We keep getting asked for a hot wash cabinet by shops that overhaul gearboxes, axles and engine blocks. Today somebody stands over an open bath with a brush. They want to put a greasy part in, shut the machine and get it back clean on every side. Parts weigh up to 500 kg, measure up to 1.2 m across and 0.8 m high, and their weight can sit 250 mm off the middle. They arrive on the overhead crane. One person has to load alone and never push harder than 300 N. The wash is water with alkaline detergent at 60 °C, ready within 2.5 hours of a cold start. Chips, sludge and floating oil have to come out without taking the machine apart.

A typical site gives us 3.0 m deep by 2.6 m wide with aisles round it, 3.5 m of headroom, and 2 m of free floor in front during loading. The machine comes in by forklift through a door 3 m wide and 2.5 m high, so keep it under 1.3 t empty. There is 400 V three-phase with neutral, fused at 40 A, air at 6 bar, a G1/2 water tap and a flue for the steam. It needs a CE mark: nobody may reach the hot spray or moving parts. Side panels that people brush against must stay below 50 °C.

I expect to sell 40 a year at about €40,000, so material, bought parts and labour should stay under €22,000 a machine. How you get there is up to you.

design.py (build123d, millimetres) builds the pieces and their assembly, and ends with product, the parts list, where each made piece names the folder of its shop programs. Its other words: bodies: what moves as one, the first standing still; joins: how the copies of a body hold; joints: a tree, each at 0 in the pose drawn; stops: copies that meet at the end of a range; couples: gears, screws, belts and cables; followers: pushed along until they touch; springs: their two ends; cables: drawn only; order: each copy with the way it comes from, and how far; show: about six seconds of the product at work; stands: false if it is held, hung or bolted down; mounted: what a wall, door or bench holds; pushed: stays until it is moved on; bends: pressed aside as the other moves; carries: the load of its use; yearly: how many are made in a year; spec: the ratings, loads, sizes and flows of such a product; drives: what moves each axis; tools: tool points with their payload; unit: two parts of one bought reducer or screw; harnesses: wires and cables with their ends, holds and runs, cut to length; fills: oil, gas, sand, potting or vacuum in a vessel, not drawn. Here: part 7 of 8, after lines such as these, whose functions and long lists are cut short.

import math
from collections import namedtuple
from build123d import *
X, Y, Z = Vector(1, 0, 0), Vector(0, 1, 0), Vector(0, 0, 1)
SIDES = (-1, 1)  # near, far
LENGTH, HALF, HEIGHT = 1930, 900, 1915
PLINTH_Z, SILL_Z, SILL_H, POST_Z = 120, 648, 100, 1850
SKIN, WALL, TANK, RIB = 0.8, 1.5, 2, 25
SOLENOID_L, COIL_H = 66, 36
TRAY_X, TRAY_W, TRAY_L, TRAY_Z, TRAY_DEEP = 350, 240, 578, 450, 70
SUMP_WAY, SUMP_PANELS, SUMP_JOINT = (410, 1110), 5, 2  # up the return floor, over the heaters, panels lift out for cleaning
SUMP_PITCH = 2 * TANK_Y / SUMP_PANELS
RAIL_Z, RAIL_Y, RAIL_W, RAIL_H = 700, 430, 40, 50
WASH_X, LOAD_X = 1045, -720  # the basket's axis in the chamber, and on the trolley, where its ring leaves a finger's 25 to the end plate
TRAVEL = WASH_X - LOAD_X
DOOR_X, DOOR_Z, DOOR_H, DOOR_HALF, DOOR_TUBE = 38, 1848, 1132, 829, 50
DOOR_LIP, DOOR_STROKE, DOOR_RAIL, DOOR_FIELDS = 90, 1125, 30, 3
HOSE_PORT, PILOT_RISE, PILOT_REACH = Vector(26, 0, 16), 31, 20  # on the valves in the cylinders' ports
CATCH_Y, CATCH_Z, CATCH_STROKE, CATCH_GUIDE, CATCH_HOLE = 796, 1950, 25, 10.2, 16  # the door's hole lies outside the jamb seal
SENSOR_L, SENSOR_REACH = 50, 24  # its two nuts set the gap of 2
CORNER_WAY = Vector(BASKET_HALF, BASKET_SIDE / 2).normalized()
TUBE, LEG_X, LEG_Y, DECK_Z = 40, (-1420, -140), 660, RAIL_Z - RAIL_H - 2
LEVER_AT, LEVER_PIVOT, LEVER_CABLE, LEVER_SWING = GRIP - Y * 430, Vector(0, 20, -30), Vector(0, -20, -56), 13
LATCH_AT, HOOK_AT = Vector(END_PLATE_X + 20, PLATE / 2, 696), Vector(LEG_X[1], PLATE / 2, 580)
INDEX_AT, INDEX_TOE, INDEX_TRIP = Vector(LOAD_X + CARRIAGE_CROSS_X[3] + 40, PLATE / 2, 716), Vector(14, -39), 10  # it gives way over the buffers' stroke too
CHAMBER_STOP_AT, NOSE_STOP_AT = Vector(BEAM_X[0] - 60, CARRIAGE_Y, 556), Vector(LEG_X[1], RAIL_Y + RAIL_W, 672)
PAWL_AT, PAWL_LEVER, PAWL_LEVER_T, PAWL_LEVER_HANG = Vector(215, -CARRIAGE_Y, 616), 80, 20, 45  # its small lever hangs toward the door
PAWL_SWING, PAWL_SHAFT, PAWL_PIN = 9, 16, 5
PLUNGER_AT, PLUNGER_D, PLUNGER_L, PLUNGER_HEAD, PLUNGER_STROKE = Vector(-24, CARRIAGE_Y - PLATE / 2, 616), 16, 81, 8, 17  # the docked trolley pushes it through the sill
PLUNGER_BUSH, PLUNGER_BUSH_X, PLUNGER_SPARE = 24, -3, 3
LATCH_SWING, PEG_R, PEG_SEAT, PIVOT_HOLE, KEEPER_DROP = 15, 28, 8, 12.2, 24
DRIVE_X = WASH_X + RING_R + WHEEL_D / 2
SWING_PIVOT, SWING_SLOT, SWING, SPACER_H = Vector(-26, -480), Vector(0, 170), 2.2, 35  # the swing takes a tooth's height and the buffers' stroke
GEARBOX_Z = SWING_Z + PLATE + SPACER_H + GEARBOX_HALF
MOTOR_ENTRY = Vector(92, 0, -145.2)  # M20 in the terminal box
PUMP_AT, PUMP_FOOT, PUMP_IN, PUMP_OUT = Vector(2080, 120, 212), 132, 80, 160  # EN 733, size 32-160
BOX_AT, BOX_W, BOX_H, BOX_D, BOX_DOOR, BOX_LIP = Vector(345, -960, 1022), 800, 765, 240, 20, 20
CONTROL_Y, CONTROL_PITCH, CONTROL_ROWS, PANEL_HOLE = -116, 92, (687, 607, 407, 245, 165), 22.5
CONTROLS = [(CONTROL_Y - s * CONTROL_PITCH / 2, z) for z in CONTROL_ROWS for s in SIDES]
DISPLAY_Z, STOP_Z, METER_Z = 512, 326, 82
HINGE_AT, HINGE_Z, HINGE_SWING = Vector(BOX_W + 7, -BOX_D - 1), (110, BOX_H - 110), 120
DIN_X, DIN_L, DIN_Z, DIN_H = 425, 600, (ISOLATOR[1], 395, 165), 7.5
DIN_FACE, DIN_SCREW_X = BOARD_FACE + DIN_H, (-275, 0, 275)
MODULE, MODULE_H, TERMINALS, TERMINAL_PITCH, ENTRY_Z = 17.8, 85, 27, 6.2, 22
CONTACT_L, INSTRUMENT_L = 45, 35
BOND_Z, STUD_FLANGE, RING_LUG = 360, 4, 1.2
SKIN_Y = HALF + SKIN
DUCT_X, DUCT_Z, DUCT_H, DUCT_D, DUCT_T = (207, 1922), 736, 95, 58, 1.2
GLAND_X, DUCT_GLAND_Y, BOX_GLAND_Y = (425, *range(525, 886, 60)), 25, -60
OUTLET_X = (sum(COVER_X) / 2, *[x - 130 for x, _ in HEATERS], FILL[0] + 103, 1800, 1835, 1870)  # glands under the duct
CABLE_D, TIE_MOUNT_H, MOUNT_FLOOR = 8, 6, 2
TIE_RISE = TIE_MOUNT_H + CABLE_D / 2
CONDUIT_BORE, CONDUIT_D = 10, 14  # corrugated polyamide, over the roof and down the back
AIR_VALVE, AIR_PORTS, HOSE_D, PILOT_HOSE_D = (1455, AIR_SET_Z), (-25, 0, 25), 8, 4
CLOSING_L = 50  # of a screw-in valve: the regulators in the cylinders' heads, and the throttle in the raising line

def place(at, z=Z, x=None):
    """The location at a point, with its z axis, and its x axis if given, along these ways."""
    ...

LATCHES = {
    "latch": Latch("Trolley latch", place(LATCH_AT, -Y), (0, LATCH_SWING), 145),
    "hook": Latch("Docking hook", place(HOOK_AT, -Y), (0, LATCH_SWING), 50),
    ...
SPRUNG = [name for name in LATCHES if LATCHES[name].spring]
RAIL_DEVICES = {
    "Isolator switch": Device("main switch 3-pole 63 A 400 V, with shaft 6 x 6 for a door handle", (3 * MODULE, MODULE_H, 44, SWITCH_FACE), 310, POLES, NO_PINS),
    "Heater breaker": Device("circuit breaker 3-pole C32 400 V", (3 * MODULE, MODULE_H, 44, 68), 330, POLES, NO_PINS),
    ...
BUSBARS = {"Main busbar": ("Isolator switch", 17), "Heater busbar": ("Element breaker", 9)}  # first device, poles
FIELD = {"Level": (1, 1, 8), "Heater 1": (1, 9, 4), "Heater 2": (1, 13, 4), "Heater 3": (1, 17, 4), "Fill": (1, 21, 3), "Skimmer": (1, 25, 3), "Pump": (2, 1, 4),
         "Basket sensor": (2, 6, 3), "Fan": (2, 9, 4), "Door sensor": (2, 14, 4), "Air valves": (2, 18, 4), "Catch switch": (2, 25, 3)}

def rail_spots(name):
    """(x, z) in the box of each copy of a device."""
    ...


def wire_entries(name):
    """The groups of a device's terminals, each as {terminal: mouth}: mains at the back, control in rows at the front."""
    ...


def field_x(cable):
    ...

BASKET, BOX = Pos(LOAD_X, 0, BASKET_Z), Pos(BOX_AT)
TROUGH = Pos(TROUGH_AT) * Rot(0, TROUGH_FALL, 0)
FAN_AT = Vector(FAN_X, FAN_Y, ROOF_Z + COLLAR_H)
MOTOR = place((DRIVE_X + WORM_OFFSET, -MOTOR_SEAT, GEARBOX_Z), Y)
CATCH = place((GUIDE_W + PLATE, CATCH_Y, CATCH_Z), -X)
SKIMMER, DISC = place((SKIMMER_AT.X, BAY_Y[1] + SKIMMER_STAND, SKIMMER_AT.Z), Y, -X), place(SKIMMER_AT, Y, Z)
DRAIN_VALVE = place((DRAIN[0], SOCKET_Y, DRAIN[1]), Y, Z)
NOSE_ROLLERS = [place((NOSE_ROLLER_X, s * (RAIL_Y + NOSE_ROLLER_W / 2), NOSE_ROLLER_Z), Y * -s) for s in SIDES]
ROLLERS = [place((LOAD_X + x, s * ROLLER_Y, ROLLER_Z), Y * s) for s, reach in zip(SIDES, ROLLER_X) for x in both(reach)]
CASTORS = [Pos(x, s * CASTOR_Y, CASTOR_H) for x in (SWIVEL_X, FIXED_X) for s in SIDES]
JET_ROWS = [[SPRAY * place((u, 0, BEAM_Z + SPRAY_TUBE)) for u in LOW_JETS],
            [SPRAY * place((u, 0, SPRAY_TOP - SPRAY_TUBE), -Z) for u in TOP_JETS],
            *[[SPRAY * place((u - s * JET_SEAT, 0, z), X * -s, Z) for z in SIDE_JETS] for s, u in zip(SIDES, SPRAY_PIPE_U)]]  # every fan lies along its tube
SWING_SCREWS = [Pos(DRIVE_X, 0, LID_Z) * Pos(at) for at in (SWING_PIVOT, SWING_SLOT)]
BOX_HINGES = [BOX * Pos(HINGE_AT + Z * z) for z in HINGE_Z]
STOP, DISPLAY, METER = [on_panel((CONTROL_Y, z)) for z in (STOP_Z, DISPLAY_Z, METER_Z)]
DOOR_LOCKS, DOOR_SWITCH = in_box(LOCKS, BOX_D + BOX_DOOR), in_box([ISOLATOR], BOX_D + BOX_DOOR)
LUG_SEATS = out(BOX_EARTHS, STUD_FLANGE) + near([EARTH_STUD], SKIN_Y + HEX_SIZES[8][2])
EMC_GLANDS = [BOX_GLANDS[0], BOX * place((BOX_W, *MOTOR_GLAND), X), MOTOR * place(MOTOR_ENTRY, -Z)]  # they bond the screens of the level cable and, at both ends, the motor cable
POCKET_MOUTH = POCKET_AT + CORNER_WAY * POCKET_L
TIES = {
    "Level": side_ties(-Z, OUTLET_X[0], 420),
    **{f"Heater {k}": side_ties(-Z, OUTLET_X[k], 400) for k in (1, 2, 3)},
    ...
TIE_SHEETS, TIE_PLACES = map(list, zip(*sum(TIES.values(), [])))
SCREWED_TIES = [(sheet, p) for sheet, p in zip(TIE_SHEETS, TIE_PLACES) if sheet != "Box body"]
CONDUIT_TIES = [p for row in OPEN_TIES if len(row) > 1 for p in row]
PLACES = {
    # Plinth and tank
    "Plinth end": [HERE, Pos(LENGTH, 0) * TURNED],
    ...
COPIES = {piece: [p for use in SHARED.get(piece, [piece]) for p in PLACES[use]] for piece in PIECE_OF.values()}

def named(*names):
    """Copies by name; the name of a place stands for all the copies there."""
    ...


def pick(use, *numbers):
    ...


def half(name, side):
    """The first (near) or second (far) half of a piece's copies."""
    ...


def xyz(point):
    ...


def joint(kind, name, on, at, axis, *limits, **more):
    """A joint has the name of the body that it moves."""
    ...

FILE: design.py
JOINTS = [
    joint("slide", "catch", "cabinet", CATCH, X, 0, CATCH_STROKE),
    joint("slide", "door", "cabinet", (DOOR_X, 0, DOOR_Z), Z, -DOOR_STROKE, 0, after={"catch": CATCH_STROKE}),
    # The trolley rolls anywhere on its castors
    joint("slide", "trolley", "cabinet", (LOAD_X, 0, DECK_Z), -X, 0, 1000, after={"lever": LEVER_SWING}, comes_out=True, lifts_off=True),
    *[joint("hinge", f"swivel {k}", "trolley", at, Z) for k, at in enumerate(CASTORS[:2], 1)],
    *[joint("hinge", f"wheel {k}", f"swivel {k}", at, Y) for k, at in enumerate(PLACES["Swivel castor wheel"], 1)],
    *[joint("hinge", f"wheel {k}", "trolley", at, Y) for k, at in enumerate(PLACES["Fixed castor wheel"], 3)],
    joint("hinge", "latch", "trolley", LATCH_AT, -Y, 0, LATCH_SWING, holds_by="hand"),
    joint("hinge", "lever", "trolley", LEVER_AT + LEVER_PIVOT, X, 0, LEVER_SWING, holds_by="hand"),
    joint("hinge", "hook", "trolley", HOOK_AT, -Y, 0, LATCH_SWING),
    *[joint("hinge", f"nose roller {k}", "trolley", at, Y) for k, at in enumerate(NOSE_ROLLERS, 1)],
    joint("slide", "plunger", "cabinet", PLUNGER_AT, X, -PLUNGER_STROKE, PLUNGER_SPARE),
    joint("hinge", "chamber stop", "cabinet", CHAMBER_STOP_AT, -Y, *LATCHES["chamber stop"].range),
    joint("hinge", "nose stop", "trolley", NOSE_STOP_AT, Y, *LATCHES["nose stop"].range),
    joint("hinge", "pawl", "cabinet", PAWL_AT, Y, 0, PAWL_SWING),
    # The carriage rolls from the trolley's rails onto the chamber's, and stays there when the trolley leaves
    joint("slide", "carriage", "trolley", (LOAD_X, 0, RAIL_Z), X, 0, TRAVEL, after={"latch": LATCH_SWING}, lifts_off=True),
    *[joint("hinge", f"roller {k}", "carriage", at, Y) for k, at in enumerate(ROLLERS, 1)],
    joint("hinge", "index", "carriage", INDEX_AT, -Y, *LATCHES["index"].range),
    joint("hinge", "basket", "carriage", BASKET, Z, after={"latch": LATCH_SWING, "carriage": TRAVEL}),
    joint("hinge", "drive plate", "cabinet", SWING_SCREWS[0], Z, -SWING, 0),
    joint("hinge", "drive wheel", "drive plate", (DRIVE_X, 0, GEARBOX_Z), Z, after={"latch": LATCH_SWING, "carriage": TRAVEL}),
    joint("hinge", "worm", "drive plate", MOTOR, Y),
    joint("hinge", "pump", "cabinet", PUMP_AT, Y),
    joint("hinge", "fan", "cabinet", FAN_AT, Z),
    joint("hinge", "skimmer", "cabinet", SKIMMER, Y),
    joint("hinge", "drain", "cabinet", DRAIN_VALVE * Pos(0, 0, 48), Z, 0, 90),
    joint("hinge", "box door", "cabinet", BOX_HINGES[0], Z, 0, HINGE_SWING, after={"lock 1": 90, "lock 2": 90}),
    *[joint("hinge", f"lock {k}", "box door", at, Y, 0, 90, holds_by=[f"Lock body-{k}", f"Lock insert-{k}"]) for k, at in enumerate(DOOR_LOCKS, 1)],
    joint("hinge", "isolator", "box door", DOOR_SWITCH[0], Y, 0, 90, holds_by=named("Isolator plate", "Isolator handle")),
    joint("hinge", "switch shaft", "cabinet", DOOR_SWITCH[0], Y, 0, 90),
    joint("slide", "stop button", "cabinet", STOP[0], X, 0, 5),
]

# ---------------------------------------------------------------- Joins


def join(kind, first, *others):
    """Joins the copies of the first to those of each other, shared out evenly in their order."""
    pairs = [(named(first), named(other)) for other in others]
    return [[a[k * len(a) // count], b[k * len(b) // count], kind] for a, b in pairs for count in [max(len(a), len(b))] for k in range(count)]


TANK_SIDES, STILES, POSTS = named("Near tank side", "Far tank side"), named("Near door stile", "Far door stile"), named("Near post", "Far post")
CHAMBER_SIDES, BEAM_LEGS = named("Chamber side", "Far chamber side"), named("Front beam leg", "Middle beam leg", "Rear beam leg")
SPOKES = [f"{kind} spoke-{k}" for k in range(1, 5) for kind in ("Short", "Long")]
JET_TUBES = [tube for tube, row in zip(named("Lower spray arm", "Upper spray arm", "Spray upright"), JET_ROWS) for _ in row]
WELDS = [
    ("Plinth end", "Near plinth side", "Far plinth side", "Anchor foot"),
    ("Plinth bearer", *pick("Plinth end"), "Floor rib"),
    ("Plinth foot", pick("Plinth bearer", 1, 3)),
    ("Pump base", "Plinth end-2"),
    ("Tank floor", "Floor rib", TANK_SIDES, "Tank back"),
    (TANK_SIDES, named("Near plinth side", "Far plinth side"), "Tank back", "Tank rim", "Tank stiffener", CHAMBER_SIDES, "Post floor",
     "Return floor", "Return strip", "Return apron", *named("Return bearer", "Rail beam")),
    ("Return bearer", named("Return floor", "Return strip", "Return apron", "Return floor")),
    (BEAM_LEGS, "Rail beam", "Leg pad"),
    ("Leg pad", "Tank floor"),
    ("Tank floor", "Sill", pick("Tank rib", 1, 2), "Shelf gusset", "Sill ledge", "Plunger bush"),
    ("Plinth end-1", pick("Tank rib", 1, 2)),
    ("Tank back", "Plinth end-2", pick("Tank rib", 3, 4, 5, 6), "Chamber back", "Bay wall", "Bay floor", "Feed pipe", "Delivery pipe"),
    ("Near tank side", "Heater socket", "Probe socket", "Drain socket-1", "Hatch neck", "Stud boss", "Pawl sleeve"),
    ("Far tank side", pick("Drain socket", 2, 3)),
    ("Sill", "Keeper-2", "Docking stud", "Docking boss", "Docking ramp", "Plunger bush"),
    ("Rail post", "Rail beam", pick("Chamber rail") * 3),
    ("Index striker", "Rail beam-3"),
    ("Rail cap", named("Chamber rail", "Chamber rail", "Trolley rail")),
    ("Rail stop", named("Chamber rail", "Trolley rail")),
    ("Buffer bracket", named("Chamber rail", "Trolley rail")),
    ("Lip guide arm", "Chamber rail", "Lip guide"),
    ("Rail nose", pick("Rail cap", 5, 6)),
    ("Lower spray arm", "Rail beam", "Spray upright", "Feed pipe"),
    ("Upper spray arm", "Spray upright", "Spray pad"),
    ("Nozzle socket", JET_TUBES),
    (named("Lower spray arm", "Upper spray arm"), "Flush socket", "Arm cap"),
    (CHAMBER_SIDES, "Chamber back", "Chamber roof", "Lintel", "Guide lug", pick("Wall rib")[:6]),
    ("Chamber back", "Chamber roof", "Wheel box", pick("Wall rib")[6:]),
    ("Sensor pocket", "Chamber back", "Sensor socket"),
    (named("Wheel box gusset", "Wheel box ledge"), "Chamber back", "Wheel box"),
    ("Chamber roof", "Lintel", "Spray pad", "Roof rib", "Steam collar"),
    ("Upright stud", pick("Wall rib", 1, 2)),
    ("Earth stud", "Wall rib-2"),
    ("Door guide", "Guide stay", named("Near head bracket", "Far head bracket")),
    (POSTS, "Tank rim", "Cylinder shelf", "Guide lug"),
    ("Shelf gusset", "Cylinder shelf"),
    ("Guide stay-2", "Catch plate", "Sensor bracket"),
    ("Hatch cover", "Hatch bar", "Sample socket"),
    ("Hatch inner plate", "Hatch corner stud"),
    (STILES, *pick("Door rail"), "Outer door skin", "Inner door skin", "Lifting arm"),
    ("Door lip", "Door rail-1"),
    ("Inner door skin", "Door rail"),
    ("Outer door skin", pick("Door rail", 1, DOOR_FIELDS + 1)),
    ("Rod plate", "Lifting arm"),
    (SPOKES, "Basket hub", "Drive ring", "Basket floor", "Inner cross bar", "Outer cross bar"),
    (SPOKES[1:] + SPOKES[:1], "Inner cross bar", "Outer cross bar"),
    ("Index plate", "Short spoke"),
    ("Basket floor", "Long basket side", "Short basket side"),
    ("Basket corner", "Long basket side", pick("Short basket side", 4, 1, 1, 2, 2, 3, 3, 4)),
    ("Basket grip", "Long basket side"),
    ("Sensor flag", "Basket corner-2"),
    ("Carriage cross tube", *pick("Carriage side")),
    ("Spindle plate", pick("Carriage cross tube", 2, 3), "Spindle"),
    ("Carriage side", "Carriage cap", "Roller lug"),
    ("Carriage cross tube-1", "Keeper-1"),
    ("Carriage dog", ["Carriage side-2", *pick("Carriage cap", 1)]),
    ("Latch block", named("End plate", "Trolley cross tube-4", "Carriage cross tube-4", "Rail beam-1", "Trolley rail-2")),
    ("Pawl block", "Chamber rail-1"),
    ("Pawl shaft", "Chamber pawl"),
    ("Trolley leg", "Trolley brace", "Trolley side", pick("Trolley cross tube", 1, 2, 1, 2)),
    ("Trolley side", *pick("Trolley cross tube", 3, 4, 5), "Tube cap", "Drip pan"),
    ("Castor pad", pick("Trolley brace") * 2),
    ("Trolley rail", "Drip pan", "End plate"),
    ("Drip pan", "Cable stop", "Pan socket", "Plunger dog", "Nose lug"),
    ("Handle arm", pick("Trolley leg", 1, 3), "Handle bar"),
    ("Spring seat", "Drive plate"),
    ("Spring anchor", "Drive lid"),
    ("Drive sprocket", "Drive shaft"),
    ("Bay wall", "Bay floor", "Vortex plate", "Suction pipe-2", "Oil trough", "Can shelf", "Skimmer sleeve", "Skimmer bracket"),
    ("Bay lug", named("Tank back", "Bay wall")),
    ("Oil can", "Can base", "Can handle"),
    ("Lid handle", "Bay lid"),
    ("Chip tray", "Tray end", "Tray handle"),
    ("Sump panel", "Panel handle", "Panel rib"),
    ("Screen guide", "Bay floor"),
    ("Suction flange", "Suction pipe-1"),
    ("Delivery flange", "Delivery stub"),
    ("Delivery pipe", "Gauge socket"),
    ("Skimmer disc", "Skimmer hub"),
    ("Box upright", "Upright tie", *pick("Box carrier")),
    ("Box body", "Box top", "Box bottom", "Board post", "Hinge pin leaf", pick("Box earth stud", 1, 2, 3)),
    ("Box door", "Hinge eye leaf", "Box earth stud-4"),
    ("Cable duct", "Duct end"),
    ("Cover hood", "Level cover"),
]
GLUED = [
    (CHAMBER_SIDES, "Jamb wall mat", "Front wall mat", "Rear wall mat", "End wall mat"),
    ("Chamber back", "Outer back mat", "Far back mat", "Middle back mat"),
    ("Bay wall", "Near bay mat", "Far bay mat", "End bay mat"),
    ("Bay lid mat", "Bay lid"),
    ("Chamber roof", "Lintel roof mat", "Front roof mat", "Rear roof mat", "End roof mat"),
    (TANK_SIDES, named("Near tank mat", "Far tank mat")),
    ("Front mat", "Tank floor"),
    ("Rear mat", "Tank back"),
    ("Display glass", "Display"),
    (pick("Tie mount")[len(SCREWED_TIES):], "Box body"),
    ("Door mat", "Inner door skin"),
    ("Lid gasket", "Drive lid"),
    ("Wheel box seal", "Wheel box"),
    ("Oil wiper", "Oil trough"),
    ("Box seal", "Box door"),
]
# A busbar's pins are pushed in, and then gripped by the terminals
PRESSED = [("Basket hub", "Hub bearing cup", "Hub seal"), ("Roller", "Roller outer ring", "Roller seal"), ("Shaft seal", "Gearbox spacer"),
           ("Stop peg", named("Latch block", "Pawl block")), ("Spring pin", named(*[LATCHES[name].piece for name in SPRUNG])),
           ("Pawl bush", named("Pawl block", "Pawl sleeve")), ("Pawl seal", "Pawl sleeve"), ("Pawl pin", "Pawl lever", "Pawl shaft"),
           ("Skimmer sleeve", "Skimmer bush", "Skimmer seal"), ("Skimmer pin", "Skimmer hub", "Skimmer spindle"),
           ("Index toe", "Index latch"), ("Suction hose", "Suction pipe"), ("Delivery hose", "Delivery stub", "Delivery pipe"),
           ("Main busbar", "Isolator switch", "Heater breaker", "Motor breaker", "Control breaker", "Skimmer breaker"),
           ("Heater busbar", "Element breaker")]
RESTING = [("Chip tray", *pick("Return bearer", 3, 4)), ("Sump panel", *pick("Return bearer", 1, 2)), ("Suction screen", "Bay floor"), ("Can base", "Can shelf")]
CRIMPED = [("Rivet nut", STILES), ("Board nut", "Mounting board")]
CLAMPED = [("Lever clamp", "Handle bar"), ("Display clamp", "Display"), ("Meter clamp", "Hour meter"),
           ("Suction hose", "Suction clamp"), ("Delivery hose", "Delivery clamp")]
SNAPPED = [*[(name, [f"DIN rail-{DIN_Z.index(z) + 1}" for _, z in rail_spots(name)]) for name in RAIL_DEVICES],
           ("Trunking lid", named("Upper trunking", "Lower trunking")), ("Riser lid", "Riser trunking")]
JOINS = [pair for kind, rows in (("weld", WELDS), ("glue", GLUED), ("press", PRESSED), ("crimp", CRIMPED), ("rests", RESTING), ("clamp", CLAMPED), ("snap", SNAPPED))
         for row in rows for pair in join(kind, *row)]

# ---------------------------------------------------------------- Order of assembly


def put(way, *names, **more):
    """One step for each name. The way leads from the place outward: one move, or several in turn."""
    moves = way if isinstance(way, list) else [way]
    return [{"put": named(name), "path": [xyz(move) for move in moves], **more} for name in names]


def group(name, way, first, *steps, **more):
    """A group that is built on the bench, and then fitted."""
    return [{"group": name, "steps": [{"put": named(first)}, *sum(steps, [])]}, *put(way, "@" + name, **more)]


def each_side(steps):
    return [step for s in SIDES for step in steps(s)]


def sideways(distance, *names):
    return each_side(lambda s: put(Y * s * distance, *[half(name, s) for name in names]))


def where(copy):
    name, number = copy.rsplit("-", 1)
    return COPIES[name][int(number) - 1]


def facing(copy, distance):
    """A move along the copy's own z."""
    return where(copy).z_axis.direction * distance


def mounts_on(*sheets):
    """The tie mounts, and then their screws."""
    rows = [[copy for copy, sheet in zip(pick(use), TIE_SHEETS) if sheet in sheets] for use in ("Tie mount", "Mount screw")]
    return [row for row in rows if row]


def by_tube(use):
    """The jets' sockets or nozzles, in one row for each tube of the spray frame."""
    return [[copy for copy, tube in zip(pick(use), JET_TUBES) if tube == this] for this in dict.fromkeys(JET_TUBES)]


UP, DOWN, FRONT, BACK, NEAR, FAR = Z * 2000, Z * -400, X * -2000, X * 2000, Y * -1000, Y * 1000

TANK_STEPS = [
    {"put": named("Plinth bearer")}, *put(DOWN, "Plinth foot"),
    *put(FRONT, "Plinth end-1"), *put(BACK, "Plinth end-2", "Pump base"), *put(NEAR, "Near plinth side"), *put(FAR, "Far plinth side"),
    *put(UP, "Anchor foot", "Floor rib", "Tank floor", "Leg pad", TANK_SIDES, "Tank back", "Tank rib", "Tank stiffener", "Sill", "Tank rim",
         "Bay floor", "Screen guide", "Bay wall", "Vortex plate", "Bay lug"),
    *put(NEAR, "Pawl sleeve", "Heater socket", "Probe socket", "Drain socket-1", "Hatch neck", "Stud boss", "Hatch stud", "Hatch lock nut"), *put(FAR, pick("Drain socket", 2, 3)),
    *put(FRONT, "Keeper-2", "Docking boss", "Docking ramp", "Docking stud", "Docking lock nut", "Docking screw", "Docking guide", "Docking washer", "Docking nut"),
    *put(BACK, "Can shelf", "Suction pipe-2"), *put(FAR, "Skimmer sleeve", "Skimmer bracket"),
    *put(TROUGH.x_axis.direction * 300, "Oil trough"),
    *group("delivery", BACK, "Delivery pipe", put(BACK, "Gauge socket")),
    *put(UP, "Return bearer", "Return floor", "Return strip", "Return apron", "Sill ledge", BEAM_LEGS, "Rail beam", "Rail post", "Latch block-4", "Index striker",
         "Lower spray arm", "Feed pipe", "Spray upright", "Upper spray arm", "Arm cap", "Spray pad"),
    *[step for row in by_tube("Nozzle socket") for step in put(facing(row[0], 60), row)],
    *put(Y * 120, pick("Flush socket", 1, 3)), *put(Y * -120, pick("Flush socket", 2, 4)),
    *put(FRONT, "Chamber rail", pick("Rail stop", 1, 2)), *put(UP / 4, pick("Rail cap", 1, 2, 3, 4)),
    *put(UP / 4, "Pawl block", half("Buffer bracket", -1), "Lip guide arm", "Lip guide"), *put(FRONT, "Plunger bush"),
]
CHAMBER_STEPS = [
    *put(UP, CHAMBER_SIDES, "Chamber back", "Lintel", "Chamber roof", "Wall rib", "Roof rib", "Steam collar", "Post floor", "Guide lug",
         "Shelf gusset", POSTS, "Cylinder shelf"),
    *put(BACK, "Wheel box", "Wheel box gusset", "Wheel box ledge"), *put(NEAR, "Upright stud", "Earth stud"),
    *group("sensor pocket", [CORNER_WAY * -200, FRONT], "Sensor pocket", put(CORNER_WAY * -200, "Sensor socket")), *put([CORNER_WAY * -100, FRONT], "Sensor seal", "Basket sensor"),
    *put([Y * 60, Z * 200, FRONT], "Pawl bush-1", "Stop peg-6"), *put(NEAR, "Pawl bush-2", "Pawl seal"),
    *group("pawl", [Y * 600, Z * 200, FRONT], "Chamber pawl", put(NEAR, "Pawl shaft"), put(FAR, "Spring pin-5")), *put([Y * 60, Z * 200, FRONT], "Latch spring-5"),
    *put([X * 80, Z * 200, FRONT], "Plunger"), *put([Y * -60, Z * 300, FRONT], "Chamber stop", "Pivot shim-4", "Latch screw-4", "Stop peg-4", "Spring pin-4", "Latch spring-4"),
    *put([X * 80, Y * 20, Z * 200, FRONT], "Sill seal"), *put(UP, "Sill strip", "Sill screw"),
    *[step for row in by_tube("Nozzle") for step in put([facing(row[0], 120), FRONT], row)],
    *[step for k, plug in enumerate(pick("Flush plug")) for step in put([Z * -20, Y * -120 * SIDES[k % 2], Z * (500 if k < 2 else -200), FRONT], plug)],
    *put(FRONT, half("Buffer", -1)), *put([X * 30, Z * 300, FRONT], half("Buffer nut", -1)),
    *put(DOWN, "Lintel wiper"), *each_side(lambda s: put([Y * s * -200, Z * 10, FRONT], *[half(name, s) for name in ("Jamb seal", "Jamb strip", "Jamb screw")])),
    *put([Z * -10, FRONT], "Wiper strip"), *put(DOWN, "Wiper screw"),
    *sideways(1000, "Jamb wall mat", "Front wall mat", "Rear wall mat", "End wall mat"),
    *put(UP, "Lintel roof mat", "Front roof mat", "Rear roof mat", "End roof mat", "Roof cladding", "Roof cladding screw"),
    *put(BACK, "Outer back mat", "Far back mat", "Middle back mat", "Back cladding"), *put([X * 30, NEAR * 2], "Rear mat", "Rear panel"),
    *put(NEAR, "Near tank mat", "Near cladding", "Near cladding screw"), *put(FAR, "Far tank mat", "Far cladding", "Far cladding screw"),
    *put(NEAR, "Pawl lever"), *put(UP, "Pawl pin"),
    *put(BACK, "Back cladding screw"), *put(X * 40, "Rear panel screw", *mounts_on("Rear panel", "Back cladding")),
    *put(NEAR, *mounts_on("Near cladding", "Near post")), *put(FAR, *mounts_on("Far post")),
    *put(UP, *mounts_on("Roof cladding"), "Air tee", "Tee screw", named("Steam fan", "Fan wheel")),
    *put(FAR, "Steam duct"), *put(-X * 50, pick("Fan screw", 1, 3)), *put(X * 50, pick("Fan screw", 2, 4)),
    *put(FRONT, "Front mat", "Front panel", "Corner strip", "Front panel screw"),
    *put(NEAR, "Socket seal", "Cap seal", "Probe seal", "Heater", "Blanking cap", "Float switch", "Temperature probe", "Temperature limiter", "Fill elbow"),
    *group("hatch", NEAR, "Hatch cover", put(NEAR, "Hatch bar"), put(FAR, "Sample socket", "Hatch gasket"),
           group("hatch plate", FAR, "Hatch inner plate", put(NEAR, "Hatch corner stud")), put(NEAR, "Hatch washer", "Hatch cap nut")),
    *put(NEAR, "Hatch knob", "Sample plug"),
    *put(BACK, named("Fill solenoid", "Fill coil"), "Fill strainer"), *put(FAR, named("Drain valve", "Drain handle"), "Overflow elbow"),
    *[step for k, aside in ((1, [Y * (TRAY_L + 3)]), (3, [Y * -(TRAY_L + 3)]), (2, []))
      for step in group(f"chip tray {k}", [*aside, Z * 500, FRONT], f"Chip tray-{k}", put(UP, pick("Tray end", 2 * k - 1, 2 * k), pick("Tray handle", k)))],
    *[step for k in range(1, SUMP_PANELS + 1)
      for step in group(f"sump panel {k}", [*[Y * SUMP_PITCH] * (SUMP_PANELS - k), Z * 500, Y * -700, FRONT], f"Sump panel-{k}",
                        put(UP, pick("Panel handle", k)), put(DOWN, f"Panel rib-{k}"))],
]
DOOR_STEPS = [
    *sideways(-200, "Guide shim"),
    *group("near guide", UP, "Door guide-1", put(BACK, "Guide stay-1"), put(NEAR, "Near head bracket")),
    *group("far guide", UP, "Door guide-2", put(BACK, "Guide stay-2"), put(FAR, "Far head bracket", "Sensor bracket"), put(NEAR, "Catch plate")),
    *sideways(-200, "Guide screw"),
    *put([X * 60, UP], named("Catch cylinder", "Catch pin"), "Door sensor", "Sensor nut-1"), *put([X * -45, UP], "Catch screw", "Sensor nut-2"),
    *each_side(lambda s: group(f"{'near' if s < 0 else 'far'} cylinder", FAR * s, half("Cylinder barrel", s) + half("Cylinder rod", s), put(DOWN, half("Cylinder foot", s)))),
    *each_side(lambda s: put([DOWN / 4, FAR * s], half("Foot screw", s))), *put(UP / 20, "Head screw"), *put(X * 50, "Closing regulator", "Throttle", "Check valve"),
    *put(UP, pick("Rod bush", 1, 2)),
    *group("door", UP, "Door rail", put(NEAR, "Near door stile"), put(FAR, "Far door stile"), put(BACK, "Inner door skin"), put(FRONT, "Door mat", "Outer door skin"),
           put(DOWN, "Door lip"), sideways(1000, "Lifting arm"), put(UP, "Rod plate"), sideways(1000, "Rivet nut", "Door slider", "Slider screw"),
           aside={"Catch pin-1": [CATCH_STROKE, 0, 0]}),
    *put(UP, pick("Rod bush", 3, 4), pick("Rod nut", 1, 2), pick("Rod nut", 3, 4)),
    *each_side(lambda s: put(UP, half("Guide cap", s)) + put([Y * s * 20, UP], half("Guide cap screw", s)) + put([Y * s * -20, UP], half("Guide cap nut", s))),
]

DRIVE_STEPS = [
    *put(FAR, "Far bay mat"), *put([Y * -80, BACK], "Near bay mat"), *put(BACK, "End bay mat"),
    *group("suction", [Y * -40, BACK], "Suction flange", put(FAR, "Suction pipe-1", "Suction hose", *pick("Suction clamp"))),
    *group("delivery spool", [Z * -40, BACK], "Delivery flange", put(UP, "Delivery stub", "Delivery hose", *pick("Delivery clamp"))),
    *group("pump", BACK, named("Pump", "Pump impeller"), put(FAR, "Suction gasket"), put(UP, "Delivery gasket")),
    *put(X * 80, pick("Suction nut", 1, 4), pick("Delivery nut", 1, 4)), *put(X * -80, pick("Suction nut", 2, 3), pick("Delivery nut", 2, 3)),
    *each_side(lambda s: put([Y * 60, Z * s * 30, BACK], half("Suction bolt", s)) + put([Z * 60, Y * s * -30, BACK], half("Delivery bolt", s))),
    *put(Z * 35, "Pump bolt"), *put(Z * -30, "Pump nut"), *put(BACK, "Pump gauge"),
    *put([X * -20 + Z * 8, UP], "Oil wiper"),
    *group("skimmer disc", [Z * 150, X * 17, Z * 300, BACK], "Skimmer disc", put(FAR, "Skimmer hub")),
    *put(FAR, "Skimmer bush", "Skimmer seal", "Skimmer spindle", named("Skimmer motor", "Skimmer shaft")), *put([Y * -20, UP], "Skimmer screw"),
    *put([X * -60, UP], "Skimmer pin"), *put(UP, "Skimmer set screw"),
    *put(UP, "Suction screen"), *group("bay lid", [Z * 18, BACK], "Bay lid", put(UP, "Lid handle", "Bay lid mat")), *put([Z * 40, FAR], "Bay lid bolt"),
    *group("oil can", [Z * 20, BACK], "Oil can", put(DOWN, "Can base"), put(BACK, "Can handle")),
    *put([Z * 10, BACK], "Wheel box seal"),
    *group("drive unit", BACK, "Drive lid", put(UP, "Spring anchor", "Slide liner"), put(FRONT, "Lid gasket"),
           group("gear motor", UP, named("Gearbox housing", "Gearbox output", "Gearbox worm"), put(NEAR, named("Drive motor", "Drive motor shaft"), "EMC gland-3"), put(Y * 17, "Motor bolt"),
                 put(DOWN, "Gearbox spacer", "Shaft seal"), group("swing plate", DOWN, "Drive plate", put(UP, "Spring seat")), put(DOWN, "Gearbox screw")),
           put(UP, "Swing washer", "Swing shim", "Swing screw", "Anchor lock nut"), put(DOWN, "Swing nut"), put(BACK, "Drive spring", "Spring bolt washer", "Spring bolt"),
           group("drive wheel", DOWN, "Drive shaft", put(DOWN, "Drive sprocket"), put(BACK, "Shaft key")),
           put(UP, "Shaft washer", "Shaft bolt", "Shaft cover", "Shaft cover screw")),
    *each_side(lambda s: put([Z * 40, X * 20, FAR * s], half("Lid bolt", s)) + put([Z * -15, X * 20, FAR * s], half("Lid nut", s))),
]
CONTROL_STEPS = [
    *group("duct", NEAR, "Cable duct", put(NEAR, "Duct end")), *put(NEAR, "Duct screw"), *put(Z * 50, "Duct gland"), *put([Z * -20, NEAR], "Duct gland nut"),
    *put([Z * -15, NEAR], "Outlet gland"), *put([Z * 20, NEAR], "Outlet gland nut"),
    *put(NEAR, "Air set", "Air set screw", "Air gauge", "Air valve", "Air valve screw"),
    *put([X * -15, NEAR], "Air fitting-1"), *put([X * 15, NEAR], "Air fitting-2"), *put([Z * 100, NEAR], pick("Air fitting", 3, 4), "Lift throttle"),
    *put(NEAR, *pick("Earth nut", 6, 5)),
    *group("box frame", NEAR, "Box upright", put(UP, "Box carrier", "Upright tie")), *put([Y * -20, X * -60, Z * -60, NEAR], "Upright nut"),
    *group("box", NEAR, "Box body", put(UP, "Board post", "Box top"), put(DOWN, "Box bottom"), put(BACK, "Hinge pin leaf"), put(FAR, "Box earth stud-1"),
           put([X * -40, NEAR], pick("Box earth stud", 2, 3), pick("Earth nut", 2, 3)), put(FAR, pick("Earth nut", 1)),
           put(DOWN, "Box gland", "Supply gland", "EMC gland-1"), put(BACK, "End gland", "EMC gland-2"),
           put([Z * 30, X * 20, NEAR], "Box gland nut", "Supply gland nut", pick("EMC gland nut", 1)), put([X * -30, NEAR], "End gland nut"),
           put([X * -30, Z * -30, NEAR], pick("EMC gland nut", 2)), put(NEAR, *mounts_on("Box body")),
           put(FRONT, "Legend holder", named("Fault lamp", "Reset button", "White button", "Black button", "Selector", "Jog selector"), named("Stop collar", "Stop head"),
               named("Display", "Display glass"), "Hour meter"),
           put([X * 60, NEAR], "Lamp block", "Contact block", "Jog block", "Stop block", "Display clamp", "Meter clamp")),
    *put(NEAR, "Box bolt"),
    *group("switchgear", NEAR, "Mounting board", put(NEAR, "Board nut"),
           put(NEAR, "DIN rail", "DIN rail screw", "Riser trunking", "Upper trunking", "Lower trunking", "Trunking screw", *mounts_on("Mounting board"),
               named("Isolator switch", "Isolator shaft"), *named(*RAIL_DEVICES)[1:]), put([Z * 12, NEAR], *BUSBARS)), *put(NEAR, "Board bolt"),
    *put(NEAR, "Trunking lid", "Riser lid"),
    *group("box door", [Z * 25, NEAR], "Box door", put(BACK, "Hinge eye leaf"), put(FAR, "Box earth stud-4"),
           put(NEAR, named("Isolator plate", "Isolator handle"), *[pick("Lock body", k) + pick("Lock insert", k) for k in (1, 2)]),
           put(FAR, "Box seal", "Lock nut", "Lock cam", pick("Earth nut", 4)), turn={"at": xyz(BOX_HINGES[0]), "axis": xyz(Z), "angle": 90}),
    *put(NEAR, "Duct lid"), *put(Z * -30, "Duct lid screw"), *group("level cover", NEAR, "Level cover", put(UP, "Cover hood")), *put(NEAR, "Cover screw"),
]


def roller_steps(k):
    way = facing(f"Roller-{k}", 200)
    inner, outer = [pick("Roller inner ring", n) + pick("Roller outer ring", n) for n in (2 * k - 1, 2 * k)]
    return [*group(f"roller {k}", way, f"Roller-{k}", put(-way, inner, f"Roller seal-{2 * k - 1}"),
                   put(way, pick("Roller sleeve", k), outer, f"Roller seal-{2 * k}", f"Roller axle-{k}"), put(-way, f"Roller spacer-{k}")),
            *put(-way, f"Axle washer-{k}", f"Axle nut-{k}")]


HUB_BEARINGS = [pick("Hub bearing cup", k) + pick("Hub bearing cone", k) for k in (1, 2)]
LOADING_STEPS = [
    *group("trolley", FRONT, "Trolley leg", put(UP, "Trolley brace", "Trolley cross tube", "Trolley side", "Tube cap", "Drip pan", "Trolley rail", "End plate",
                                                pick("Rail cap", 5, 6), "Rail nose", pick("Rail stop", 3, 4), pick("Latch block", 1, 5), half("Buffer bracket", 1)),
           put(DOWN / 2, "Pan socket", "Castor pad", "Latch block-2", "Cable stop", "Nose lug"), sideways(1000, "Handle arm"),
           put([X * 40, UP], half("Buffer", 1)), put([X * -30, UP], half("Buffer nut", 1)),
           each_side(lambda s: put([Y * s * 30, DOWN / 2], half("Nose eccentric", s))),
           each_side(lambda s: put([Y * s * -30, DOWN / 2], half("Nose roller stud", s) + half("Nose roller", s)) + put([Y * s * 30, DOWN / 2], half("Nose roller nut", s))),
           put(DOWN / 2, "Plunger dog"), put([Y * 60, UP], "Nose stop", "Pivot shim-5", "Latch screw-5", "Stop peg-5"),
           group("handle bar", UP, "Handle bar", put(NEAR, named("Lever clamp", "Lever blade"))), put(DOWN / 2, "Pan plug"),
           *[put(DOWN, [f"Swivel castor {part}-{k}" for part in ("plate", "fork", "wheel")], [f"Fixed castor {part}-{k}" for part in ("fork", "wheel")]) for k in (1, 2)],
           put(Z * -5, "Castor washer"), put(Z * -20, "Castor bolt"), put([X * -40, DOWN], "Adjuster nut", "Cable adjuster")),
    *group("carriage", UP, "Carriage side", put(UP, "Carriage cap", "Carriage cross tube", "Roller lug", "Spindle plate", "Spindle", "Keeper-1",
                                                "Carriage dog", "Latch block-3"),
           put([Y * -60, UP], "Index latch", "Pivot shim-3", "Latch screw-3", "Stop peg-3", "Spring pin-3", "Latch spring-3"), put([Y * 60, UP], "Index toe"),
           *map(roller_steps, range(1, 5))),
    *put(UP, "Trolley latch"), *put([Y * -50, UP], "Pivot shim-1", "Latch screw-1", "Stop peg-1", "Spring pin-1", "Latch spring-1"),
    *put([Y * -60, DOWN / 2], "Docking hook", turn={"at": xyz(HOOK_AT), "axis": xyz(-Y), "angle": LATCH_SWING}),
    *put([Y * -50, DOWN / 2], "Pivot shim-2", "Latch screw-2", "Stop peg-2", "Cable nipple", "Spring pin-2", "Latch spring-2"),
    *group("basket", UP, "Basket hub", put(UP, "Short spoke", "Long spoke", "Inner cross bar", "Outer cross bar"), put(DOWN, "Drive ring", "Index plate"),
           put(UP, "Basket floor", "Long basket side", "Short basket side", "Basket corner", "Sensor flag"),
           *[put([where(grip).x_axis.direction * -30, UP], grip) for grip in pick("Basket grip")],
           put(DOWN, HUB_BEARINGS[0], "Hub seal")),
    *put(UP, HUB_BEARINGS[1], "Spindle nut", "Hub cap", "Hub cap screw", "Grease nipple"),
]

# ---------------------------------------------------------------- Cables and hoses

BOX_HUNG, BOARD_IN = pick("Box bolt", 1) + pick("Board bolt", 1)

# Free lengths from each end or hold to the next
LENGTHS = {
    "Level": [185, 255, 188, 270, 57],
    "Heater 1": [155, 255, 345, 285, 225],
    "Heater 2": [157, 255, 605, 285, 225],
    "Heater 3": [163, 255, 810, 285, 225],
    "Fill": [185, 255, 1110, 120],
    "Skimmer": [210, 255, 1125, 585, 281, 281, 281, 245, 250, 372, 445],
    "Pump": [155, 255, 1100, 505, 281, 375],
    "Basket": [54, 415, 395, 270, 335, 342, 355, 450, 19],
    "Inverter tails": [90],
    "Probe link": [285],
    "Fan": [290, 402, 372, 298, 424, 372, 300, 460],
    "Door sensor": [180, 220, 260, 372, 298, 424, 372, 402, 450, 352, 265, 240],
    "Air valves": [220, 195, 230, 335],
    "Basket sensor": [150, 255, 1075, 345, 250, 302, 430, 382, 362, 250, 370],
    "Catch switch": [255, 470, 372, 298, 424, 372, 402, 395, 352, 285, 195],
    "Tank bond": [150],
    "Door bond": [300],
    "Display link": [205],
    "Air supply": [82],
    "Lower": [259, 268, 375, 355, 352, 328],
    "Near lower": [178, 300],
    "Far lower": [328, 372, 372, 430],
    "Raise": [227, 298, 440, 354, 352, 268],
    "Near raise": [258, 550, 402, 402, 145],
    "Far raise": [298, 352, 352, 650, 402, 402, 145],
    "Near pilot": [235, 402, 402, 155],
    "Far pilot": [235, 402, 402, 155],
    "Catch": [259, 298, 422, 433, 342, 386, 410, 402, 395],
}


def end(copy, by, at, way, **more):
    """A cable's end; the place and the way out are those on the piece."""
    return {"on": copy, "by": by, "at": xyz(where(copy) * Pos(at)), "out": xyz((where(copy) * place(at, way)).z_axis.direction), **more}


def gland(use, number=1):
    copy, = pick(use, number)
    return {"by": copy, "at": xyz(where(copy) * Pos(0, 0, 9)), "along": xyz(facing(copy, 1))}


def ties(name, aside=0):
    """The holds on a row of tie mounts; a second line shares them at the side of the first."""
    return [{"tie": f"Tie mount-{TIE_PLACES.index(p) + 1}", "at": xyz(p * Pos(0, aside, TIE_MOUNT_H + CONDUIT_D / 2 if p in CONDUIT_TIES else TIE_RISE)),
             "along": xyz(p.x_axis.direction)} for _, p in TIES[name]]


def in_conduit(run, holds):
    """Parts a run at its first and its last tie on roof and back; between them it lies in a conduit."""
    mounts = [f"Tie mount-{TIE_PLACES.index(p) + 1}" for p in CONDUIT_TIES]
    covered = [run.index(hold) for hold in holds if holds[hold].get("tie") in mounts]
    if not covered:
        return [run]
    first, last = covered[0], covered[-1]
    return [run[:first + 1], {"via": run[first:last + 1], "cover": f"conduit {CONDUIT_BORE}"}, run[last:]]


def line(name, cable, source, *way):
    """A harness of one cable or hose. Its way lists holds and the points that it is led by, and last its far end."""
    lengths, holds = iter(LENGTHS[name]), {}
    run = ["source", next(lengths)]
    for step in way[:-1]:
        if isinstance(step, dict):
            holds[f"hold {len(holds) + 1}"] = step
            run += [f"hold {len(holds)}", next(lengths)]
        else:
            run.append(xyz(step))
    return {"name": name, "after": BOARD_IN, "ends": {"source": source, "load": way[-1]}, "holds": holds, "runs": in_conduit([*run, "load"], holds),
            "cables": [{"from": "source", "to": "load", **cable}]}


def hose(name, *way, d=HOSE_D):
    return line(name, {"kind": "blue PU hose", "d": d}, *way)


def terminals(name, side, *numbers):
    """A cable's own terminals, or some of them, from below (-1) or above (1)."""
    row, _, cores = FIELD[name]
    middle = BOX_AT + Vector(field_x(name), -DIN_FACE - ENTRY_Z, DIN_Z[2] + side * RAIL_DEVICES["Terminal row"].size[1] / 2)
    mouths = {str(k): middle + X * TERMINAL_PITCH * (k - (cores + 1) / 2) for k in numbers or range(1, cores + 1)}
    return {"on": f"Terminal row-{row}", "by": "ferrule", "at": xyz(sum(mouths.values(), Vector()) / len(mouths)), "out": xyz(Z * side),
            "pins": {pin: xyz(p) for pin, p in mouths.items()}}


def jacket(name, mm2, cores, kind, d=CABLE_D):
    rows = [[net if net in ("PE", "N", "+24V", "0V") else f"{name} {net}", str(k), str(k), colour, amps] for k, (net, colour, amps) in enumerate(cores, 1)]
    return {"kind": f"{len(cores)}x{mm2} {kind}", "d": d, "cores": rows}


def cable(name, mm2, cores, *way, kind="black cable"):
    return line(name, jacket(name, mm2, cores, kind), terminals(name, -1), *way)


def through_duct(number):
    """Down from the box, along the duct in a lane of its own, and out under it; the first cable goes straight through."""
    lane = [(x, -SKIN_Y - y, DUCT_Z + z) for y, z in DUCT_LANES[number - 1:number] for x in (GLAND_X[number] + 90, OUTLET_X[number] - 90)]
    return [gland("Box gland", number) if number else gland("EMC gland"), gland("Duct gland", number + 1), *lane, gland("Outlet gland", number + 1)]


def under_rail(name, drop, z):
    """In a loop from the terminals to the ties on the board."""
    holds = ties(drop)[::-1]
    return [((BOX_AT.X + field_x(name) + holds[0]["at"][0]) / 2, BOX_AT.Y - 120 + z, BOX_AT.Z + z), *holds]


def round_corner(name):
    z = ties(name)[0]["at"][2]
    return [(LENGTH - 30, -SKIN_Y - 24, z + 8), (LENGTH + 25, 15 - HALF, z), *ties(name)]


def over_eaves(name):
    wall, roof = [[hold for hold in ties(name) if (hold["at"][1] > -HALF) == beyond] for beyond in (False, True)]
    return [*wall, (wall[0]["at"][0], -HALF - 5, HEIGHT + 10), *roof]


def down_post(name, side):
    *roof, top, middle, bottom = ties(name)
    return [*roof, (215, side * HALF, HEIGHT + 20), (160, side * (HALF + 14), POST_Z - 20), top, middle, bottom]


def motor_cable():
    """Screened from the inverter's own terminals to the motor, over the roof and clear of trunking and duct."""
    first, *roof, top, middle, bottom = ties("Basket")
    harness = line("Basket", jacket("Basket", 1.5, phases(0.8), "black screened cable"), {"by": "strip", "at": xyz(EMC_GLANDS[1] * Pos(0, 0, -45)), "along": xyz(X)},
                   gland("EMC gland", 2), (1270, -HALF - 80, HEIGHT - 70), (1290, -HALF, HEIGHT + 20), first, (1440, -630, HEIGHT + 32), *roof,
                   (LENGTH + 10, top["at"][1], HEIGHT + 15), top, middle, bottom, (2050, -430, 930), gland("EMC gland", 3),
                   end("Drive motor-1", "lead", MOTOR_ENTRY + Z * 10, -Z))
    mouths = wire_entries("Inverter")[1]
    harness["ends"]["inverter"] = end("Inverter-1", "ferrule", sum(mouths.values(), Vector()) / len(mouths), Y,
                                      pins={pin: xyz(where("Inverter-1") * Pos(p)) for pin, p in mouths.items()})
    harness["runs"].append(["inverter", *LENGTHS["Inverter tails"], "source"])
    harness["wires"] = [[net, f"inverter.{pin}", f"source.{core}", f"1.5 mm2 {colour}", amps]
                        for pin, (net, core, _, colour, amps) in zip(mouths, harness["cables"][0]["cores"])]
    return harness


def phases(amps):
    return [("L1", "brown", amps), ("L2", "black", amps), ("L3", "grey", amps), EARTH]


def with_leads(harness, *sensors):
    """The jacket ends, and each pair of cores goes on to its sensor."""
    for copy, entry, length in sensors:
        harness["ends"][copy] = end(copy, "screw", entry, Y, row=xyz(X), pitch=3)
        harness["runs"].append(["load", length, copy])
    harness["wires"] = [[net, f"load.{k + 1}", f"{sensors[k // 2][0]}.{k % 2 + 1}", f"0.5 mm2 {colour}", amps]
                        for k, (net, _, _, colour, amps) in enumerate(harness["cables"][0]["cores"])]
    return harness


def fitting(number):
    return end(f"Air fitting-{number}", "fitting", (0, 0, 18), Z)


def tee(number, way):
    return end(f"Air tee-{number}", "fitting", way * 24 + Z * 10, way)


def port(valve):
    return end(valve, "fitting", HOSE_PORT, X)


def pilot_line(side, number, aside):
    """From the throttle at a cylinder's head down to the check valve at its foot."""
    head, foot = [end(f"{valve}-{number}", "fitting", Z * PILOT_RISE + way * PILOT_REACH, way) for valve, way in (("Throttle", -X), ("Check valve", X))]
    return hose(f"{side} pilot", head, *ties(f"{side} raise", aside)[-3:], foot, d=PILOT_HOSE_D)


def earth_lug(number, way):
    """A ring lug under the nut of an earth stud."""
    seat, under = LUG_SEATS[number - 1], named("Box earth stud", pick("Earth nut", 6))[number - 1]
    return {"on": under, "by": "ring M8", "at": xyz(seat), "out": xyz(way), "row": xyz(seat.z_axis.direction)}


def bond(name, after, first, second, *points):
    return {"name": name, "after": after, "ends": {"a": first, "b": second}, "runs": [["a", *LENGTHS[name], *map(xyz, points), "b"]],
            "wires": [["PE", "a.1", "b.1", "10 mm2 flex green-yellow", 0]]}


EARTH = ("PE", "green-yellow", 0)
DUCT_LANES = [(25, -14), (36, -8), (12, -12), (48, 2), (36, 6), (12, 6), (25, 14)]
LEVEL_CORES = [(net, colour, 0.1) for net, colour in (("probe 1", "white"), ("probe 2", "brown"), ("+24V", "green"), ("full", "yellow"),
                                                      ("low 1", "grey"), ("low 2", "pink"), ("limit 1", "blue"), ("limit 2", "red"))]
HARNESSES = [
    with_leads(cable("Level", 0.5, LEVEL_CORES, *through_duct(0), *ties("Level"), {"by": "strip", "at": [OUTLET_X[0], -SKIN_Y - 20, 365], "along": xyz(-Z)},
                     kind="black screened twisted-pair cable"),
               ("Temperature probe-1", (0, 28, 50), 150), ("Float switch-1", (0, 6, 22), 98), ("Float switch-2", (0, 6, 22), 100), ("Temperature limiter-1", (0, 28, 50), 115)),
    line("Probe link", jacket("Level", 0.25, LEVEL_CORES[:2], "grey screened twisted-pair cable", 4), terminals("Level", 1, 1, 2),  # before the trunking, to the Pt100 board
         BOX_AT + Vector(145, -90, 225), BOX_AT + Vector(170, -135, 290), end("Controller-1", "ferrule", (20, 0, 70), Z, row=xyz(X), pitch=5)),
    *[cable(f"Heater {k}", 1.5, phases(8.7), *through_duct(k), *ties(f"Heater {k}"), end(f"Heater-{k}", "lead", (-68, 0, 60), -X)) for k in (1, 2, 3)],
    cable("Fill", 1.5, [("valve", "brown", 0.4), ("0V", "blue", 0.4), EARTH], *through_duct(4), end("Fill coil-1", "lead", Z * COIL_H, Z)),
    cable("Skimmer", 1.5, [("L", "brown", 0.2), ("N", "blue", 0.2), EARTH], *through_duct(5), *round_corner("Skimmer"), (2030, 960, 600),
          end("Skimmer motor-1", "lead", (0, 34, 90), Y)),
    cable("Pump", 1.5, phases(6), *through_duct(6), *round_corner("Pump"), end("Pump-1", "lead", (0, -264, 122), -Y)),
    motor_cable(),
    cable("Fan", 1.5, phases(0.5), gland("End gland", 1), *over_eaves("Fan"), end("Steam fan-1", "lead", (82, -45, 177), -Y)),
    cable("Door sensor", 0.75, [("+24V", "brown", 0.1), ("A", "white", 0.1), ("0V", "blue", 0.1), ("B", "black", 0.1)], *under_rail("Door sensor", "Sensor drop", 80),
          gland("End gland", 2), *over_eaves("Door sensor"), end("Door sensor-1", "lead", (0, 0, SENSOR_L - SENSOR_REACH + 4), Z)),
    cable("Air valves", 0.75, [("raise", "brown", 0.2), ("lower", "white", 0.2), ("catch", "black", 0.2), ("0V", "blue", 0.4)],
          *under_rail("Air valves", "Valve drop", 65), gland("End gland", 3), end("Air valve-1", "lead", (-45, 10, 11), -X)),
    cable("Basket sensor", 0.75, [("+24V", "brown", 0.1), ("pulse", "black", 0.1), ("0V", "blue", 0.1)], *through_duct(7), *round_corner("Basket sensor"),
          POCKET_MOUTH + CORNER_WAY * 10, POCKET_MOUTH - CORNER_WAY * 60, end("Basket sensor-1", "lead", (0, 0, 24), Z)),
    cable("Catch switch", 0.75, [("+24V", "brown", 0.1), ("in", "black", 0.1), ("out", "white", 0.1)], gland("End gland", 4), *over_eaves("Catch switch"),
          end("Catch cylinder-1", "lead", (0, -25, -64), -Z)),
    bond("Tank bond", BOX_HUNG, earth_lug(5, X), earth_lug(1, -Z)),
    bond("Door bond", "@box door", earth_lug(3, -Z), earth_lug(4, -Z), BOX_AT + Vector(BOX_W - 50, -215, BOND_Z - 140)),
    line("Display link", {"kind": "Cat6", "d": 5.5, "amps": 0.1}, end("Display-1", "RJ45", (35, 20, -INSTRUMENT_L), -Z), end("Controller-1", "RJ45", (-35, 0, 70), Z)),
    hose("Air supply", fitting(1), fitting(2)),
    hose("Lower", fitting(3), *over_eaves("Lower"), tee(1, X)),
    hose("Near lower", tee(1, -Y), *ties("Near lower"), (160, -HALF, HEIGHT + 50), port("Throttle-1")),
    hose("Far lower", tee(1, Y), *ties("Far lower"), (160, HALF, HEIGHT + 70), port("Throttle-2")),
    hose("Raise", end("Lift throttle-1", "fitting", Z * CLOSING_L, Z), *over_eaves("Raise"), tee(2, X)),
    hose("Near raise", tee(2, -Y), *down_post("Near raise", -1), port("Check valve-1")),
    hose("Far raise", tee(2, Y), *down_post("Far raise", 1), port("Check valve-2")),
    pilot_line("Near", 1, 6),
    pilot_line("Far", 2, -6),
    hose("Catch", fitting(4), *over_eaves("Catch"), end("Catch cylinder-1", "fitting", (-38, 0, -30), -X)),
]

# ---------------------------------------------------------------- Wiring in the control box

TAGS = {f"{letter}{k}": copy for letter, *names in (
    ("Q", "Isolator switch", "Motor breaker"), ("F", "Heater breaker", "Element breaker", "Control breaker", "Skimmer breaker"),
    ("K", "Heater contactor", "Motor contactor", "Skimmer relay"),
    ("G", "Power supply"), ("PLC", "Controller"), ("SR", "Safety relay", "Two-hand relay"), ("U", "Inverter"), ("PE", "Earth block"), ("N", "Neutral block"), ("DC", "Distribution block"),
    ("S", "Lamp block", "Contact block", "Jog block", "Stop block"), ("P", "Display", "Hour meter")) for k, copy in enumerate(named(*names), 1)}
SUPPLY_CORES = [*phases(34)[:3], ("N", "blue", 1), EARTH]

# Net, from, to, size and colour, amps. The main busbar feeds F1, Q2 to Q4, F5 and F6 from Q1; the heater busbar joins F2 to F4.
MAINS_WIRES = [
    *[wire for pole, top, low in ((1, 1, 2), (2, 3, 4), (3, 5, 6)) for wire in (
        (f"L{pole}", f"supply.{pole}", f"Q1.{low}", "10 mm2 black", 34),
        (f"Heat L{pole}", f"F1.{low}", f"K1.{top}", "10 mm2 black", 26),
        (f"Safe heat L{pole}", f"K1.{low}", f"K2.{low}", "10 mm2 black", 26),
        (f"Switched heat L{pole}", f"K2.{top}", f"F2.{top}", "10 mm2 black", 26),
        *[(f"Heater {k} L{pole}", f"F{k + 1}.{low}", f"Heater {k}.{pole}", "2.5 mm2 black", 8.7) for k in (1, 2, 3)],
        (f"Pump feed L{pole}", f"Q2.{low}", f"K3.{top}", "1.5 mm2 black", 6),
        (f"Pump link L{pole}", f"K3.{low}", f"K4.{top}", "1.5 mm2 black", 6),
        (f"Pump L{pole}", f"K4.{low}", f"Pump.{pole}", "1.5 mm2 black", 6),
        (f"Basket feed L{pole}", f"Q3.{low}", f"U1.L{pole}", "1.5 mm2 black", 1),
        (f"Fan feed L{pole}", f"Q4.{low}", f"K5.{top}", "1.5 mm2 black", 0.5),
        (f"Fan L{pole}", f"K5.{low}", f"Fan.{pole}", "1.5 mm2 black", 0.5))],
    ("Supply unit L", "F5.2", "G1.L", "1.5 mm2 black", 0.7),
    ("Skimmer feed L", "F6.2", "K6.11", "1.5 mm2 black", 0.2),
    ("Skimmer L", "K6.14", "Skimmer.1", "1.5 mm2 black", 0.2),
    ("N", "supply.4", "N1.1", "10 mm2 blue", 1),
    ("N", "N1.2", "G1.N", "1.5 mm2 blue", 0.7),
    ("N", "N1.3", "Skimmer.2", "1.5 mm2 blue", 0.2),
    ("PE", "supply.5", "PE1.1", "10 mm2 green-yellow", 0),
    ("PE", "PE1.2", "G1.PE", "1.5 mm2 green-yellow", 0),
    ("PE", "PE1.4", "box.1", "10 mm2 green-yellow", 0),
    ("PE", "PE1.5", "U1.PE", "1.5 mm2 green-yellow", 0),
]
# The stop button drops SR1, which feeds all outputs and K1; the door sensor drops SR2, which lies in both pump contactors' coils and the inverter's safe torque off.
# Neither relay closes again, and the controller doesn't raise the door, until the contactors' NC contacts report that they have opened.
# The door comes down only while S4 and S9 are both held (SR3), the catch is reported out and the basket sensor sees its flag; once it is shut, the wash starts, and its time counts only while the probe reads at least 60 C.
# Limiter and low float lie in the coil of K1, without which the controller stops the pump too. S10, held to the right, creeps the basket behind the shut door.
# The inverter takes 8 s to start or slow the basket, and then creeps until the sensor finds its flag; its torque limit, the gearbox's 55 N m, trips on a jam.
SIGNALS = {
    "Stop 1 out": ("SR1.S11", "S11.1"), "Stop 1": ("S11.2", "SR1.S12"), "Stop 2 out": ("SR1.S21", "S11.3"), "Stop 2": ("S11.4", "SR1.S22"),
    "K3 open": ("K3.22", "K4.21"), "Pump off": ("K4.22", "K1.21", "SR2.S34", "PLC1.I15"), "All off": ("K1.22", "S2.1"),
    "Reset": ("S2.2", "SR1.S34"), "Safe 24V": ("PLC1.3L", "SR1.14", "SR2.23"),
    "Door sensor A": ("Door sensor.2", "SR2.S12"), "Door sensor B": ("Door sensor.4", "SR2.S22"), "Basket sensor pulse": ("Basket sensor.2", "PLC1.I12"),
    "Catch switch in": ("Catch switch.2", "PLC1.I13"), "Catch switch out": ("Catch switch.3", "PLC1.I14"),
    **{net: (f"S{k + 3}.2", f"PLC1.I{k}") for k, net in ((0, "Heat on"), (2, "Fill on"), (3, "Skimmer on"), (4, "Door up"), (5, "Fan on"), (7, "Basket on"))},
    **{f"Hand {hand} {pin}": (f"SR3.S{hand}{pin}", f"{button}.{pin}") for hand, button in enumerate(("S4", "S9"), 1) for pin in range(1, 5)},
    "Door down": ("SR3.24", "PLC1.I6"), "Lower run": ("PLC1.Q7", "SR3.13"), "Air valves lower": ("SR3.14", "Air valves.2"), "Jog": ("S10.4", "PLC1.I1"),
    "Level full": ("Level.4", "PLC1.I8"), "Ready": ("K1.14", "PLC1.I9"), "Heating": ("K2.14", "PLC1.I10"), "Door shut": ("S10.3", "SR2.34", "PLC1.I11"),
    "Level limit 1": ("SR1.24", "Level.7"), "Level limit 2": ("Level.8", "SR1.33"), "Level low 1": ("SR1.34", "Level.5"), "Level low 2": ("Level.6", "K1.A1"),
    "Heat coil": ("PLC1.Q0", "K2.A1"), "Pump run": ("PLC1.Q1", "SR2.13"), "Pump coil": ("SR2.14", "K3.A1", "K4.A1"),
    "Basket run": ("PLC1.Q2", "U1.RUN"), "Basket creep": ("PLC1.Q10", "U1.SLOW"), "Basket safe": ("SR2.24", "U1.STO"), "Fan coil": ("PLC1.Q3", "K5.A1"),
    "Skimmer coil": ("PLC1.Q4", "K6.A1"), "Fill valve": ("PLC1.Q5", "Fill.1"), "Air valves raise": ("PLC1.Q6", "Air valves.1"),
    "Air valves catch": ("PLC1.Q8", "Air valves.3"), "Fault": ("PLC1.Q9", "S1.2"), "Hours": ("K3.14", "P2.1"),
}
FED = ["G1.+", "PLC1.L", "SR1.A1", "SR1.13", "SR1.23", "SR2.A1", "SR2.33", "SR3.A1", "SR3.23", "K1.13", "K2.13", "K3.13", "K3.21", "P1.1", "S3.1",
       "Level.3", "Door sensor.1", "Basket sensor.1", "Catch switch.1"]
RETURNED = ["G1.-", "PLC1.M", "PLC1.1M", "PLC1.3M", "SR1.A2", "SR2.A2", "SR3.A2", "U1.COM", *[f"K{k}.A2" for k in range(1, 7)], "S1.1", "P1.2", "P2.2",
            "Fill.2", "Door sensor.3", "Air valves.4", "Basket sensor.3"]
CHAINED = (3, 5, 6, 7, 8, 10)  # the controls that share one feed
CONTROL_WIRES = [
    *[(net, a, b, "0.75 mm2 blue", 0.2) for net, pins in SIGNALS.items() for a, b in zip(pins, pins[1:])],
    *[(net, f"{block_tag}.{k}", pin, f"{1.5 if k == 1 else 0.75} mm2 {colour}", 3 if k == 1 else 0.2)
      for net, block_tag, pins, colour in (("+24V", "DC1", FED, "blue"), ("0V", "DC2", RETURNED, "white")) for k, pin in enumerate(pins, 1)],
    *[("+24V", f"S{a}.1", f"S{b}.1", "0.75 mm2 blue", 0.1) for a, b in zip(CHAINED, CHAINED[1:])],
    ("0V>PE", f"DC2.{len(RETURNED) + 1}", "PE1.3", "1.5 mm2 green-yellow", 0),
]
PANEL_SPOTS = dict(zip(named("Lamp block", "Contact block", "Jog block", "Stop block", "Display", "Hour meter"),
                       [*CONTROLS, *[(CONTROL_Y, z) for z in (STOP_Z, DISPLAY_Z, METER_Z)]]))
MAINS_Y, CONTROL_LANE_Y = -DIN_FACE - ENTRY_Z, -76  # the two looms lie one before the other in the trunking
LOOM_Y, FAN_OUT_Y = -WALL - TIE_RISE, -45  # behind the controls: the tied loom, and where the wires of a row part
LUG_L = {"ferrule": 5, "ring M8": 11, "strip": 0}
